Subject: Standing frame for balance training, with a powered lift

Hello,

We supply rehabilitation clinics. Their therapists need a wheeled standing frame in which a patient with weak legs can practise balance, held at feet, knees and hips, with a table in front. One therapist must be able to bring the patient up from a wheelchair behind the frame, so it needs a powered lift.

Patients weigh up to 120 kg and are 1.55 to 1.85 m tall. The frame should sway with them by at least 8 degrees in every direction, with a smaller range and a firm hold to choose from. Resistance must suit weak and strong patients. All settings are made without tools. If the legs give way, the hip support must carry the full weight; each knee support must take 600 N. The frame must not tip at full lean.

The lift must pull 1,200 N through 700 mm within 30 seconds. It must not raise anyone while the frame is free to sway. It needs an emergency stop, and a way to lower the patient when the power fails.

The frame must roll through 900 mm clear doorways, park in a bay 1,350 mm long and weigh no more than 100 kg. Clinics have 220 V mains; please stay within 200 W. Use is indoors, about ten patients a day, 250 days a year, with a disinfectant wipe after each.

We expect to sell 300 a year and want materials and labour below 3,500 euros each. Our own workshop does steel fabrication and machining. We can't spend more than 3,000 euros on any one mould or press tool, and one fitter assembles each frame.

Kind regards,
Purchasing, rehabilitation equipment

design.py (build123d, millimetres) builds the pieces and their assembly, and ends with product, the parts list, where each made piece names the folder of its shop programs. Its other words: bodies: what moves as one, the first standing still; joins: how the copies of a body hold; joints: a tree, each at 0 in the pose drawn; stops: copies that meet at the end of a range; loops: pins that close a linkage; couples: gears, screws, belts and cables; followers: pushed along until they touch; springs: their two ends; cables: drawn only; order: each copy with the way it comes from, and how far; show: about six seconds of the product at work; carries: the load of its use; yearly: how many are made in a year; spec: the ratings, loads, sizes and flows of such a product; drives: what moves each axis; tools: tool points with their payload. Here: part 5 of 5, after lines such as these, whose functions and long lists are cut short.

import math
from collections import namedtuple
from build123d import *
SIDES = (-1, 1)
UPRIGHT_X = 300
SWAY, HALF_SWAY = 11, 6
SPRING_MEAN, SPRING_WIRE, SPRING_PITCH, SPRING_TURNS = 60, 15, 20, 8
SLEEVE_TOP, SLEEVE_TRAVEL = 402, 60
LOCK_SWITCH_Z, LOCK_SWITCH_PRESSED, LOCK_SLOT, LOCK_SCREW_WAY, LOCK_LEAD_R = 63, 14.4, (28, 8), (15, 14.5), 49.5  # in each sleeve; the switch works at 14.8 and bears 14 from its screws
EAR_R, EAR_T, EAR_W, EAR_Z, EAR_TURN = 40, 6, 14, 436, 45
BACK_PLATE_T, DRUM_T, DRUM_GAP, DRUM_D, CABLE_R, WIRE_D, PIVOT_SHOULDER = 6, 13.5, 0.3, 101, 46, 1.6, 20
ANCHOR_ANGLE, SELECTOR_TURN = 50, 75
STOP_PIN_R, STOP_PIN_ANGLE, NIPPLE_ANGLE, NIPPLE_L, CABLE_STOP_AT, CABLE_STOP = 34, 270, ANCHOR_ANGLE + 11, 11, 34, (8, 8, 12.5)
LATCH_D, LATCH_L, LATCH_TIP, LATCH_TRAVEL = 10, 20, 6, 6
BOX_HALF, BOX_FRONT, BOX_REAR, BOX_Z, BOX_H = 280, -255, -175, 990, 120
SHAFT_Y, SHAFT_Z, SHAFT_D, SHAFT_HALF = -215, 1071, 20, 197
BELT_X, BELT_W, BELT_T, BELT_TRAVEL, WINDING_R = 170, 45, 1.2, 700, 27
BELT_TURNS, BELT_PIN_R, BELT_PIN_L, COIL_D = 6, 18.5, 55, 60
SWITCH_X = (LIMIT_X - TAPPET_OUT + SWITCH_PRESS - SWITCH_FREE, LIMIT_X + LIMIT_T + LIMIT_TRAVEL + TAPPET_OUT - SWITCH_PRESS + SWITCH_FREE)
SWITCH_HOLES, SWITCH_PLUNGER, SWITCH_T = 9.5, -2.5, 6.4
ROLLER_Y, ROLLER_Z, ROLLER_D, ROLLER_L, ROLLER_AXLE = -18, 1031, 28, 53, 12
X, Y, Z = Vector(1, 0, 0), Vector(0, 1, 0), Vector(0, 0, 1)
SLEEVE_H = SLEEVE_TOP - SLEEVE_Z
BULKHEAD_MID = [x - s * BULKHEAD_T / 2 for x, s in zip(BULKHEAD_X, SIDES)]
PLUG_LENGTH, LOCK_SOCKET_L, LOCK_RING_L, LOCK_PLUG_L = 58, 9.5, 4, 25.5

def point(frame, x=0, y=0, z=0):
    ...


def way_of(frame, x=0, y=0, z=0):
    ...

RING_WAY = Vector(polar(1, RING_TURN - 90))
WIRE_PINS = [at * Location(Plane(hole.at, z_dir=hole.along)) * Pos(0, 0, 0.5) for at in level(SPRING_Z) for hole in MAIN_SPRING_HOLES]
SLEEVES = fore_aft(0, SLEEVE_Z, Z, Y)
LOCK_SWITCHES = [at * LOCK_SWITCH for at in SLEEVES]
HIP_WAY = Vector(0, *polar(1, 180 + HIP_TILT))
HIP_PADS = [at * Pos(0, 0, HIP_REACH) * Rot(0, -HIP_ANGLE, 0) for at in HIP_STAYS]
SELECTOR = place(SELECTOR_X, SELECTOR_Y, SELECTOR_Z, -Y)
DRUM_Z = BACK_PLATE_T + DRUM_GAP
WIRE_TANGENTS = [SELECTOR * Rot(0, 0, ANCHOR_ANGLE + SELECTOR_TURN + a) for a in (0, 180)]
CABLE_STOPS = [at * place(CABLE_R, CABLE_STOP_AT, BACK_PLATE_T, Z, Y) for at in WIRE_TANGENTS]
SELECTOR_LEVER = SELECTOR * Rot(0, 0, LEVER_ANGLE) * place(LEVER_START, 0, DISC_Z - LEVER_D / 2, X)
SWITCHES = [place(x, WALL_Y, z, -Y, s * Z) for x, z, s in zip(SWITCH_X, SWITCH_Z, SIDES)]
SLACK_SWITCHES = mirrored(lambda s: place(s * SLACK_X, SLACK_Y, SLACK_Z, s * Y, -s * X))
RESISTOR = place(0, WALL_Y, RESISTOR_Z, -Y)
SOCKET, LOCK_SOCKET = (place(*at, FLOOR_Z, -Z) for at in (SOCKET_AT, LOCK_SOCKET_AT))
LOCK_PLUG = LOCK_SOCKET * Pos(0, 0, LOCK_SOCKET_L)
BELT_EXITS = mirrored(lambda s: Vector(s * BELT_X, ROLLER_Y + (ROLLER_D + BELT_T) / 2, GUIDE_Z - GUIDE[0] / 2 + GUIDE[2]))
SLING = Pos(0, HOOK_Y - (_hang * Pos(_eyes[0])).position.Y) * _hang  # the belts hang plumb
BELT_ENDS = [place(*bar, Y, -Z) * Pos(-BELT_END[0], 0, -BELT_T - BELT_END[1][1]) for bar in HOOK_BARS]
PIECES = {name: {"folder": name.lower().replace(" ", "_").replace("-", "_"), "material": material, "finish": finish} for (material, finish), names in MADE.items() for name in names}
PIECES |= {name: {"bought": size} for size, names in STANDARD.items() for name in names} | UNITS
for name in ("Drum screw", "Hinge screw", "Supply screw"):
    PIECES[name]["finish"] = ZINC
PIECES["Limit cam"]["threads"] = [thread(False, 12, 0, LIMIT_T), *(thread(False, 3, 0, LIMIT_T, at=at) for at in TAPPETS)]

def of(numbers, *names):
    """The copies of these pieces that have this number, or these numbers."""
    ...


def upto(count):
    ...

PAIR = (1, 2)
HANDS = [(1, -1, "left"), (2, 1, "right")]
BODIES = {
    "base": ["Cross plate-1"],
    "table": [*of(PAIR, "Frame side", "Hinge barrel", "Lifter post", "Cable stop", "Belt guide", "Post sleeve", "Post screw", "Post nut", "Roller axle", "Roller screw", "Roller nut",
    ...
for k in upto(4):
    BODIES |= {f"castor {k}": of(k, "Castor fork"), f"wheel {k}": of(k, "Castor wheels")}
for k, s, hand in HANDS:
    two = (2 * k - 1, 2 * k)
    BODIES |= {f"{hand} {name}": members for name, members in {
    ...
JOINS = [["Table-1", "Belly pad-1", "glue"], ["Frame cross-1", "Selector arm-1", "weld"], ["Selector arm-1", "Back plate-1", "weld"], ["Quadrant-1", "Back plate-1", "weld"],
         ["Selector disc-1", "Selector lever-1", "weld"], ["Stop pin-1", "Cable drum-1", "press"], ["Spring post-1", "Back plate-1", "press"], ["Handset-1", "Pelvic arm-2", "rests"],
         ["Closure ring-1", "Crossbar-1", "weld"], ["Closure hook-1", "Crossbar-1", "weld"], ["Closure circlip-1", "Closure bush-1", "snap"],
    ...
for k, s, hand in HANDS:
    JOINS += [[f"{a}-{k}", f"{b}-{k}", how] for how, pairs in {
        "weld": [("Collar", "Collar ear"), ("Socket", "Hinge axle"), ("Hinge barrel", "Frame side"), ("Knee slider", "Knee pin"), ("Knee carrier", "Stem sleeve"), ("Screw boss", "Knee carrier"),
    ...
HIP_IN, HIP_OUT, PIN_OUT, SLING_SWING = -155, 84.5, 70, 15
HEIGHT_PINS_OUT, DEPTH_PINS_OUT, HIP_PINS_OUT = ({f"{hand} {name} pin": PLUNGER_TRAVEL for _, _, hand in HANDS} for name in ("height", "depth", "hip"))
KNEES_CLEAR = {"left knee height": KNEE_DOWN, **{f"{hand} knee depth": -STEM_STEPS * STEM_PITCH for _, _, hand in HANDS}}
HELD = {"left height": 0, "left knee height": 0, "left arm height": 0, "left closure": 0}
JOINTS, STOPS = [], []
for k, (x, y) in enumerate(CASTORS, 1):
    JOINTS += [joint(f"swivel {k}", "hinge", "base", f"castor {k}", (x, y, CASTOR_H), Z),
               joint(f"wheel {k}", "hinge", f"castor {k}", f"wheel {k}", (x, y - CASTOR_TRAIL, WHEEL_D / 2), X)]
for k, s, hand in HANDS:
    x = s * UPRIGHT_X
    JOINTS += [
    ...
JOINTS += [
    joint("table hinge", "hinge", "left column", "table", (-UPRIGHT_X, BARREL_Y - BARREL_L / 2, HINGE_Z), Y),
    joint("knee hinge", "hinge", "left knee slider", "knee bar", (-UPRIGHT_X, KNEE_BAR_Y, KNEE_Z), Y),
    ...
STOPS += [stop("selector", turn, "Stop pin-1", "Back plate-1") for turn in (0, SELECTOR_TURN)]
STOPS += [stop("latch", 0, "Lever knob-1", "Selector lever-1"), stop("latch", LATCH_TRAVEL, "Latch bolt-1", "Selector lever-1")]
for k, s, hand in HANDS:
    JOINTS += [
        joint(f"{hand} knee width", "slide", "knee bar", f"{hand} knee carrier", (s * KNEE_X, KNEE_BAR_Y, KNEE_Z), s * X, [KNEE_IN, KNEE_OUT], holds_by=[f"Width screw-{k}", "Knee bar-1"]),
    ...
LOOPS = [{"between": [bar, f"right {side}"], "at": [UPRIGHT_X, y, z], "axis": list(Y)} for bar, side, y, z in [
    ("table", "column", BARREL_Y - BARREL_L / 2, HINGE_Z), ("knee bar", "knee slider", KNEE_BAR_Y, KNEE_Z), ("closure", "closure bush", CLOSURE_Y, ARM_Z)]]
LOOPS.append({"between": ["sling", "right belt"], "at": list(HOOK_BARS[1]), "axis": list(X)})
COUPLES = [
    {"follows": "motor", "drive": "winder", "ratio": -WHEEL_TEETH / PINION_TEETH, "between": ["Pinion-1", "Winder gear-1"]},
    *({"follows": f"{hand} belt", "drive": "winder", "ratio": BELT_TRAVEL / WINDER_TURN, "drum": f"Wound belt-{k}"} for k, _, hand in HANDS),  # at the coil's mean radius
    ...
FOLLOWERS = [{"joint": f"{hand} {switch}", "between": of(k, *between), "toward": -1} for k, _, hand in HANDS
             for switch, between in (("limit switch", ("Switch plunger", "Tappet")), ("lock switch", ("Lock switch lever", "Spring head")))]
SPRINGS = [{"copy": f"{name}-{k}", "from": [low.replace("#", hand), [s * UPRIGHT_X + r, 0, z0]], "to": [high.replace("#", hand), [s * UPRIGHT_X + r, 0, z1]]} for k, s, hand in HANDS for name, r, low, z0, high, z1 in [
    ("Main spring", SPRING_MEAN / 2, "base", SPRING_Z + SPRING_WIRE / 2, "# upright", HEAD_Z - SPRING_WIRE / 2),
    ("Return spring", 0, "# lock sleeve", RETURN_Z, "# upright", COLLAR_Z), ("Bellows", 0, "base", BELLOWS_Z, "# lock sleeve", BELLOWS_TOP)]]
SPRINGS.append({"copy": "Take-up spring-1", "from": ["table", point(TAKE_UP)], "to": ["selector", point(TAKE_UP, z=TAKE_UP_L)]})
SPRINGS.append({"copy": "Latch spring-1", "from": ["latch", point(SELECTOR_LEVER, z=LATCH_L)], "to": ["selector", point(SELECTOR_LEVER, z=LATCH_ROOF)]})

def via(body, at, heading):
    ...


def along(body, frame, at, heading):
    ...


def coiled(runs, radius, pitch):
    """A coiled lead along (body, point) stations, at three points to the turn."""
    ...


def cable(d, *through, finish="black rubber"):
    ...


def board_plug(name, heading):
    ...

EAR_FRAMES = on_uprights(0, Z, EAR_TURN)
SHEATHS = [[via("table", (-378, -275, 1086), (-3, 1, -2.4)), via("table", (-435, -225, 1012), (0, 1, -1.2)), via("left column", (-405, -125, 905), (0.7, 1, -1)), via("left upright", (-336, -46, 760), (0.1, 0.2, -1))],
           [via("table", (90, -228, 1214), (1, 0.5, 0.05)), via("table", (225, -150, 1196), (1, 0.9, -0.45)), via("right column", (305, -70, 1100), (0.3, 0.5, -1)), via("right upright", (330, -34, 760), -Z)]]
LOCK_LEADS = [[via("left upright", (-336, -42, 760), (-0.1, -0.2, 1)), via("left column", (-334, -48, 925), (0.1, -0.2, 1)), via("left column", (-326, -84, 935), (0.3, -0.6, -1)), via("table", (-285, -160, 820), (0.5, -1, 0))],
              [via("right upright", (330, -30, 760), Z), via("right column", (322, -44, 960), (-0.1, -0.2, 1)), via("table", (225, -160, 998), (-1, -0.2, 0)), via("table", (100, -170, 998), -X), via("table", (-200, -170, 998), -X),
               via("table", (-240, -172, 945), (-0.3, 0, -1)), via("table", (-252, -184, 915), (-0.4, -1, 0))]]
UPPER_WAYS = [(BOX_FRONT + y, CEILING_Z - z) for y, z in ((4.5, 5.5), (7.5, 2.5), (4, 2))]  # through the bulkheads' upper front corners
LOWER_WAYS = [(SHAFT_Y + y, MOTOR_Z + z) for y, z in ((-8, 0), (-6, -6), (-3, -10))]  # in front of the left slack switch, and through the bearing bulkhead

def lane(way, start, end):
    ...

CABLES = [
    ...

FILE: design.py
    *(cable(2, board_plug("resistor", 1), *lane(way, -228, BULKHEAD_MID[0]), via("table", (-108, -196 + 2 * s, 1036), (0.3, 1, 1)), via("table", (-92, -186 + 2 * s, 1062), (1, 0, 0.3)),
            via("table", (s * 35 - 15, -186, 1066 - 3 * s), X), along("table", RESISTOR, (s * 34, 0, 8), Y)) for way, s in zip(LOWER_WAYS[1:], SIDES)),
    cable(3.5, along("table", LOCK_SOCKET, (0, 0, -10), -Z), via("table", (-262, -236, 1045), Z), via("table", (-262, -226, 1082), (0, 1, 1)), board_plug("locks", -1)),
    cable(2.5, board_plug("slack", 1), via("table", (-236, -212, 1050), -Z), along("table", SLACK_SWITCHES[0], (-9, -14, 0), X)),
    cable(2.5, board_plug("slack", 1), *lane(UPPER_WAYS[2], -215, 200), via("table", (230, -240, 1050), -Z), along("table", SLACK_SWITCHES[1], (-9, -14, 0), X)),
    *(cable(2.5, board_plug("limits", 1), *lane(UPPER_WAYS[k - 1], -215, 200), via("table", (SWITCH_X[k - 1] + s * 8, -215, 1100), (0, 1, -0.2)),
            along("table", SWITCHES[k - 1], (8 * s, -7, SWITCH_T / 2), (-s, 0, 0))) for k, s, _ in HANDS),
]
for k, s, hand in HANDS:
    x, wire_z = s * BELT_X, DRUM_Z + DRUM_T / 2
    sheath = [along("table", CABLE_STOPS[k - 1], (CABLE_STOP[0] / 2 - 3, 0, wire_z - BACK_PLATE_T), X), *SHEATHS[k - 1], along(f"{hand} upright", EAR_FRAMES[k - 1], (EAR_R, 0, EAR_Z + EAR_T + 8), -Z)]
    CABLES += [
        cable(5, *sheath),
        cable(2.5, along(f"{hand} lock sleeve", LOCK_SWITCHES[k - 1], (8, -7, LOCK_SLOT[1] / 2), X), along(f"{hand} lock sleeve", SLEEVES[k - 1], (LOCK_LEAD_R, 0, SLEEVE_H), Z),
              *coiled([(f"{hand} lock sleeve", (s * UPRIGHT_X, LOCK_LEAD_R - 6, SLEEVE_TOP + 10)), (f"{hand} upright", (s * UPRIGHT_X, LOCK_LEAD_R - 8, EAR_Z - 2)), (f"{hand} upright", (s * UPRIGHT_X, LOCK_LEAD_R - 8, EAR_Z + 20))], 8, 11),
              via(f"{hand} upright", (s * 328, 22, 490), (s * 0.3, -1, 1.5)), via(f"{hand} upright", (s * 332, -24, 570), (0, -0.1, 1)), *LOCK_LEADS[k - 1], along("table", LOCK_PLUG, (s * 1.3, 0, LOCK_PLUG_L), -Z)),
        cable(WIRE_D, along("selector", SELECTOR * Rot(0, 0, NIPPLE_ANGLE + 180 * (k - 1)), (CABLE_R, 3, wire_z), Y), along("table", WIRE_TANGENTS[k - 1], (CABLE_R, 0, wire_z), Y), *sheath,
              along(f"{hand} lock sleeve", EAR_FRAMES[k - 1], (EAR_R, 0, SLEEVE_TOP - 8), -Z), finish="stainless steel"),
        cable(BELT_T, via("table", (x, SHAFT_Y, SHAFT_Z - COIL_D / 2), Y), via("table", (x, ROLLER_Y, ROLLER_Z + ROLLER_D / 2 + BELT_T / 2), Y),
              via("table", (x, BELT_EXITS[k - 1].Y, ROLLER_Z), -Z), via("table", BELT_EXITS[k - 1], -Z), finish="black fabric"),
        cable(BELT_T, via("table", BELT_EXITS[k - 1], -Z), along(f"{hand} belt", BELT_ENDS[k - 1], (0, 0, BELT_T / 2), X), finish="black fabric"),
    ]


def put(names, way=None, travel=0, **how):
    return {"put": [names] if isinstance(names, str) else names, **({"from": list(Vector(way)), "travel": travel} if way else {}), **how}


def group(name, *steps):
    return {"group": name, "steps": list(steps)}


def own(frame, z=1):
    return way_of(frame, z=z)


# Machine screws and studs without a lock nut go in with thread locker; hand screws, levers and knobs go in dry.
ORDER = [
    group("base frame", put("Cross plate-1"), put("Side rail-1", -X, 20), put("Side rail-2", X, 20), put(of(upto(4), "Castor arm", "Ledge"), -Z, 100), put(of(PAIR, "Spring cylinder"), Z, 20)),
    put("@base frame"),
    *(put(of(k, "Castor head", "Castor fork", "Castor wheels"), -Z, 110) for k in upto(4)),
    put(["Front board-1", "Footboard-1"], Z, 300), put(of(upto(8), "Board screw"), -Z, 30),
]
for k, s, hand in HANDS:
    two, out, screwed = (2 * k - 1, 2 * k), s * X, {"lead": SPRING_PITCH, "at": [s * UPRIGHT_X, 0, 0]}
    ORDER += [
        group(f"{hand} spring unit", put(f"Spring foot-{k}"), put(f"Main spring-{k}", Z, 50, **screwed), put(f"Spring head-{k}", Z, 40, **screwed),
              *(put(f"Wire pin-{n}", own(WIRE_PINS[n - 1], -1), 30) for n in two), put(f"Outer tube-{k}", Z, 70),
              put(of(k, "Gas spring", "Gas spring rod"), Z, 460), put(f"Head pin-{k}", out, 55)),
        put(f"@{hand} spring unit", Z, 240), put(of(range(4 * k - 3, 4 * k + 1), "Foot screw"), -Z, 30),
        put(f"Resistance ring-{k}", Z, 1060), put(f"Ring stem-{k}", RING_WAY, 20), put(f"Ring knob-{k}", RING_WAY, 15),
        group(f"{hand} lock sleeve", put(f"Lock sleeve-{k}"), put(of(k, "Lock switch", "Lock switch lever"), Y, 35), put(of(two, "Lock switch screw"), own(LOCK_SWITCHES[k - 1]), 50)),
        put(f"@{hand} lock sleeve", Z, 900), put(f"Bellows-{k}", Z, 960), put(f"Cuff tie-{k}", in_place="tied"), put(f"Nipple screw-{k}", Z, 15), put(f"Return spring-{k}", Z, 810),
        group(f"{hand} collar", put(f"Collar-{k}"), put(f"Collar ear-{k}", way_of(EAR_FRAMES[k - 1], x=1), 20), put(f"Cable adjuster-{k}", Z, 15)),
        put(f"@{hand} collar", Z, 780), put(f"Collar screw-{k}", way_of(EAR_FRAMES[k - 1], x=-1), 10),
        group(f"{hand} knee slider", put(f"Knee slider-{k}"), put(f"Knee pin-{k}", -Y, 10)),
        put(f"@{hand} knee slider", Z, 610),
        group(f"{hand} inner tube", put(f"Inner tube-{k}"), put(f"Slide bush-{k}", -Z, 50), put(f"Bush pin-{two[0]}", -X, 10), put(f"Bush pin-{two[1]}", X, 10)),
        put(f"@{hand} inner tube", Z, 610), put(f"Liner-{k}", Z, 580), put(f"Height clamp-{k}", Z, 540),
        put(f"Clamp screw-{two[0]}", -Y, 10), put(f"Clamp screw-{two[1]}", Y, 10), put(f"Height lever-{k}", out, 15), put(of(k, "Height plunger", "Height pin"), -out, 15),
        group(f"{hand} arm", put(f"Arm clamp-{k}"), put(f"Pelvic arm-{k}", Y, 20), put(f"Arm grip-{k}", Y, 550), put(f"Arm plug-{k}", Y, 20), put(f"Arm stop pin-{k}", -Z, 40)),
        put(f"@{hand} arm", Z, 250), put(f"Arm lever-{k}", out, 15),
        group(f"{hand} socket", put(f"Socket-{k}"), put(f"Hinge axle-{k}", Z, 20)),
        put(f"@{hand} socket", Z, 40), put(f"Socket pin-{k}", out, 40),
    ]
ORDER += [
    group("table frame", put("Frame cross-1"), put("Frame side-1", -X, 20), put("Frame side-2", X, 20), put([*of(PAIR, "Hinge barrel", "Lifter post"), "Selector arm-1"], -Z, 30),
          put("Back plate-1", -Y, 20), put([*of(PAIR, "Cable stop"), "Quadrant-1"], -Y, 20), put(of(PAIR, "Hinge bush"), Y, 20), put(of((3, 4), "Hinge bush"), -Y, 20), put(of(PAIR, "Frame plug"), -Y, 20), put(of((3, 4), "Frame plug"), Y, 20)),
    put("@table frame", -Y, 300), put(of(PAIR, "Hinge cap"), -Y, 10), put(of(PAIR, "Hinge screw"), -Y, 20),
    put("Table-1", Z, 20), put(of(upto(5), "Table screw"), -Z, 45), put("Belly pad-1", Y, 120),
    group("latch", put("Latch bolt-1"), put("Latch rod-1", own(SELECTOR_LEVER), 15), put("Latch spring-1", own(SELECTOR_LEVER), 100)),
    group("drum", put("Cable drum-1"), put("Stop pin-1", Y, 20), put(of(PAIR, "Wire nipple"), -Y, 15)),
    group("selector", put("Selector disc-1"), put("Selector lever-1", Y, 20), put("@latch", own(SELECTOR_LEVER, -1), 115), put("Lever knob-1", own(SELECTOR_LEVER), 15),
          put("@drum", Y, 20), put(of(PAIR, "Drum screw"), -Y, 20)),
    put("@selector", -Y, 45), put("Pivot screw-1", -Y, 40), put("Pivot nut-1", Y, 10), put("Spring post-1", Y, 10), put("Take-up spring-1", Y, 15),

    group("winder", put("Motor bulkhead-1"), put(of(2, "Bearing outer ring", "Bearing inner ring"), X, 15), put(of(1, "Gearmotor case", "Gearmotor shaft", "Brake release"), -X, 45), put(of(upto(4), "Motor screw"), X, 30),
          put("Pinion key-1", Y, 10), put("Pinion-1", X, 30), put("Pinion shim-1", X, 10),
          group("bridge", put("Pinion bridge-1"), put(of(1, "Pinion bearing outer ring", "Pinion bearing inner ring"), -X, 30)), put("@bridge", X, 35),
          put("Pinion washer-1", X, 5), put("Pinion screw-1", X, 15), put(of(PAIR, "Bridge screw"), X, 45), put("Winder shaft-1", -X, 100), put("Bearing spacer-1", -X, 310),
          group("left bearing", put("Bearing bulkhead-1"), put(of(1, "Bearing outer ring", "Bearing inner ring"), -X, 15)), put("@left bearing", -X, 80),
          put("Gear key-1", Y, 10), put("Winder gear-1", X, 80), put(of(PAIR, "Spool key"), Y, 10), put("Spool-1", -X, 60), put("Spool-2", X, 60),
          *(put(f"{name}-{k}", s * X, 60) for k, s, _ in HANDS for name in ("Belt pin", "Wound belt", "Spool flange")),
          put("Shaft washer-1", -X, 5), put("Shaft bolt-1", -X, 25), put("Limit screw-1", X, 25), put("Shaft washer-2", X, 65), put("Shaft nut-1", X, 65), put("Limit cam-1", X, 30),
          *(step for k, s, _ in HANDS for step in (put(f"Tappet-{k}", s * X, 20), put(f"Tappet nut-{k}", -s * X, 12)))),
    *(group(f"{hand} roller", put(f"Guide roller-{k}"), put(f"Roller axle-{k}", X, 60)) for k, _, hand in HANDS),
    group("lifter", put("Lifter beam-1"), put(of(PAIR, "Post sleeve"), Z, 60), put("Belt guide-1", -X, 20), put("Belt guide-2", X, 20), put("Chassis-1", -Y, 20),
          *(step for k, s, hand in HANDS for step in (put(f"@{hand} roller", Y, 40), put(f"Roller screw-{k}", -s * X, 75), put(f"Roller nut-{k}", s * X, 15))),
          put("Grommet-1", X, 10), put(of(1, "Stop box", "Stop switch", "Stop button"), -X, 10), put(of(PAIR, "Stop box screw"), X, 14),
          put(of(upto(4), "Standoff"), Y, 10), put("Relay board-1", -Y, 80), put(of(upto(4), "Relay board screw"), -Y, 10),
          put("Handset socket-1", Z, 15), put("Socket nut-1", -Z, 10), put("Lock socket-1", Z, 15), put("Lock socket nut-1", -Z, 10),
          *(put(of(k, "Limit switch", "Switch plunger"), -Y, 80) for k in PAIR), put(of(upto(4), "Switch screw"), -Y, 12),
          put("Load resistor-1", -Y, 80), put(of(PAIR, "Resistor screw"), -Y, 10), put(of(upto(4), "Switch post"), -Y, 10),
          *(put(of(k, "Slack switch", "Slack lever"), -Y, 60) for k in PAIR), put(of(upto(4), "Slack switch screw"), -Y, 20),
          put("@winder", -Y, 90), put(of((1, 3), "Bulkhead screw"), Y, 15), put(of((2, 4), "Bulkhead screw"), -Z, 15)),
    put("@lifter", -Z, 110), put(of(PAIR, "Post screw"), Y, 45), put(of(PAIR, "Post nut"), -Y, 10),
    put("Lifter cover-1", X, 2 * BOX_HALF + 10), put(of((1, 3), "Cover screw"), -Z, 15), put(of((2, 4), "Cover screw"), Z, 15),

    *(group(f"{hand} knee carrier", put(f"Knee carrier-{k}"), put(f"Stem sleeve-{k}", -Z, 10), put(f"Screw boss-{k}", Z, 10), put(f"Plunger boss-{k}", -s * X, 10)) for k, s, hand in HANDS),
    group("knee bar", put("Knee bar-1"), *(put(f"@{hand} knee carrier", s * X, 210) for _, s, hand in HANDS), put("Knee eye-1", -X, 10), put("Knee eye-2", X, 10)),
    put("@knee bar", -Y, 40), put(of(PAIR, "Knee circlip"), Z, 15), put(of(PAIR, "Knee knob"), -Y, 130), put(of(PAIR, "Width screw"), Z, 15),
    *(group(f"{hand} knee pad", put(f"Knee plate-{k}"), put(f"Knee stem-{k}", -Y, 10), put(f"Knee pad-{k}", Y, 10)) for k, _, hand in HANDS),
    *(step for k, s, hand in HANDS for step in (put(f"@{hand} knee pad", Y, 60), put(f"Stem stop pin-{k}", s * X, 25), put(of(k, "Depth plunger", "Depth pin"), -s * X, 15))),

    *(group(f"{hand} hip pad", put(f"Hip holder-{k}"), put(f"Hip stay-{k}", HIP_WAY, 10), put(f"Hip plate-{k}", HIP_WAY, 10)) for k, _, hand in HANDS),
    group("closure", put("Crossbar-1"), *(put(f"@{hand} hip pad", s * X, 160) for _, s, hand in HANDS), put("Closure ring-1", -X, 10), put("Closure hook-1", X, 10),
          *(put(f"Hip pad-{k}", own(HIP_PADS[k - 1]), 10) for k in PAIR), *(put(of(k, "Hip plunger", "Hip pin"), Y, 15) for k in PAIR),
          put(of(PAIR, "Closure bush"), Y, 45), put("Closure circlip-1", -Y, 10), put(of(PAIR, "Closure lever"), -Z, 15)),
    put("@closure", Y, 230), put(of(PAIR, "Closure pin"), Z, 40),

    put("Supply bracket-1", -X, 100), put(of(PAIR, "Bracket washer"), Z, 10), put(of(PAIR, "Bracket screw"), Z, 25), put("Supply-1", Z, 10), put(of(upto(4), "Supply screw"), Z, 12),
    put("Cable plug-1", Z, 15), put("Cable plug-2", -Z, 15), put("Lock plug-1", -Z, 15), put("Mains plug-1", -X, 40), put("Handset-1", path=[[0, 0, 11], [40, 0, 0]]),
    *(group(f"{hand} toe strap", put(of(k + 3, "Buckle plug", "Buckle socket")), put(f"Toe strap-{k}", in_place="threaded"), put(f"Toe buckle strap-{k}", in_place="threaded")) for k, _, hand in HANDS),
    put(["@left toe strap", "@right toe strap"], Z, 10), put(of(upto(4), "Toe washer"), Z, 10), put(of(upto(4), "Toe screw"), Z, 25),
    *(group(f"{hand} heel cup", put(f"Heel cup-{k}"), put(of((2 * k - 1, 2 * k), "Heel peg"), -Z, 30)) for k, _, hand in HANDS),
    put(["@left heel cup", "@right heel cup"], Z, 25),
    group("hip strap", put(of(3, "Buckle plug", "Buckle socket")), put("Hip strap-1", in_place="threaded"), put("Hip buckle strap-1", in_place="threaded")),
    group("sling", put("Sling-1"), *(put(copy, way_of(SLING, y=1), 300) for copy in ("Sling binding-1", "Load band-1")), *(put(f"Grab loop-{k}", s * X, 30) for k, s, _ in HANDS)),
    *(group(f"{hand} thigh strap", put(of(k, "Buckle plug", "Buckle socket")), put(f"Safety strap-{k}", in_place="threaded"), put(f"Buckle strap-{k}", in_place="threaded")) for k, _, hand in HANDS),
    *(put(of(k, "Belt end", "Belt hook"), -Z, 60) for k in PAIR), put("@sling", in_place="threaded"), put("@hip strap", way_of(SLING, y=-1), 70), *(put(f"@{hand} thigh strap", s * X, 30) for _, s, hand in HANDS),
]

UNDONE = {"latch": LATCH_TRAVEL, **DEPTH_PINS_OUT}
KNEES_SET, DONE_UP = dict.fromkeys(KNEES_CLEAR, 0), dict.fromkeys(UNDONE, 0)
SHOW = [{"move": {**HELD, **move}, "seconds": seconds} for move, seconds in [
    (UNDONE, 0.2), ({"selector": SELECTOR_TURN, **KNEES_CLEAR}, 0.5), ({**DONE_UP, **KNEES_CLEAR}, 0.2),
    ({"winder": 900, "sling": SLING_SWING, **KNEES_CLEAR}, 1.1), ({"winder": 0, "sling": 0, **KNEES_CLEAR}, 1.4),
    ({**UNDONE, **KNEES_CLEAR}, 0.2), ({"selector": 0, **KNEES_SET}, 0.5), (DONE_UP, 0.2),
    ({"left pitch": SWAY}, 0.7), ({"left pitch": 0, "left roll": SWAY}, 0.7), ({"left pitch": -SWAY, "left roll": 0}, 0.7), ({"left pitch": 0, "left roll": -SWAY}, 0.7), ({"left roll": 0}, 0.5)]]

WINDER_RATED, WINDER_PEAK = 39, 44  # N m after the spur gears, at 3.1 A and at the driver's limit; the user's weight asks 36 on full spools
USER = 1200  # N
product = {
    "name": "Balance trainer with belt lifter", "yearly": 300,
    "pieces": PIECES, "bodies": BODIES, "joins": JOINS, "joints": JOINTS, "stops": STOPS, "loops": LOOPS, "couples": COUPLES, "followers": FOLLOWERS, "springs": SPRINGS,
    "drives": [{"joint": "winder", "by": ["Gearmotor case-1", "Gearmotor shaft-1"], "rated": WINDER_RATED, "peak": WINDER_PEAK, "speed": 57, "brake": True}],
    "tools": [{"on": "Sling-1", "at": point(SLING, 0, 100, 40), "payload_kg": 120}],
    "carries": [{"on": ["Footboard-1"], "newtons": USER}, {"on": ["Table-1"], "newtons": 300}, {"on": ["Load band-1"], "newtons": USER}, {"on": ["Crossbar-1"], "newtons": USER}],
    "spec": {"size": [1230, 820, None], "grams": 95000, "volts": 220, "watts": 200,
             "work": [{"drive": "winder", "by": "motor", "out": "left belt", "travel": BELT_TRAVEL, "newtons": USER, "rated": 1000 * WINDER_RATED}],
             "loads": [{"on": "Knee pad-1", "newtons": USER / 2, "way": list(-Y)}, {"on": "Hip pad-1", "newtons": USER / 4, "way": list(Y)}]},
    "cables": CABLES, "order": ORDER, "show": SHOW,
}
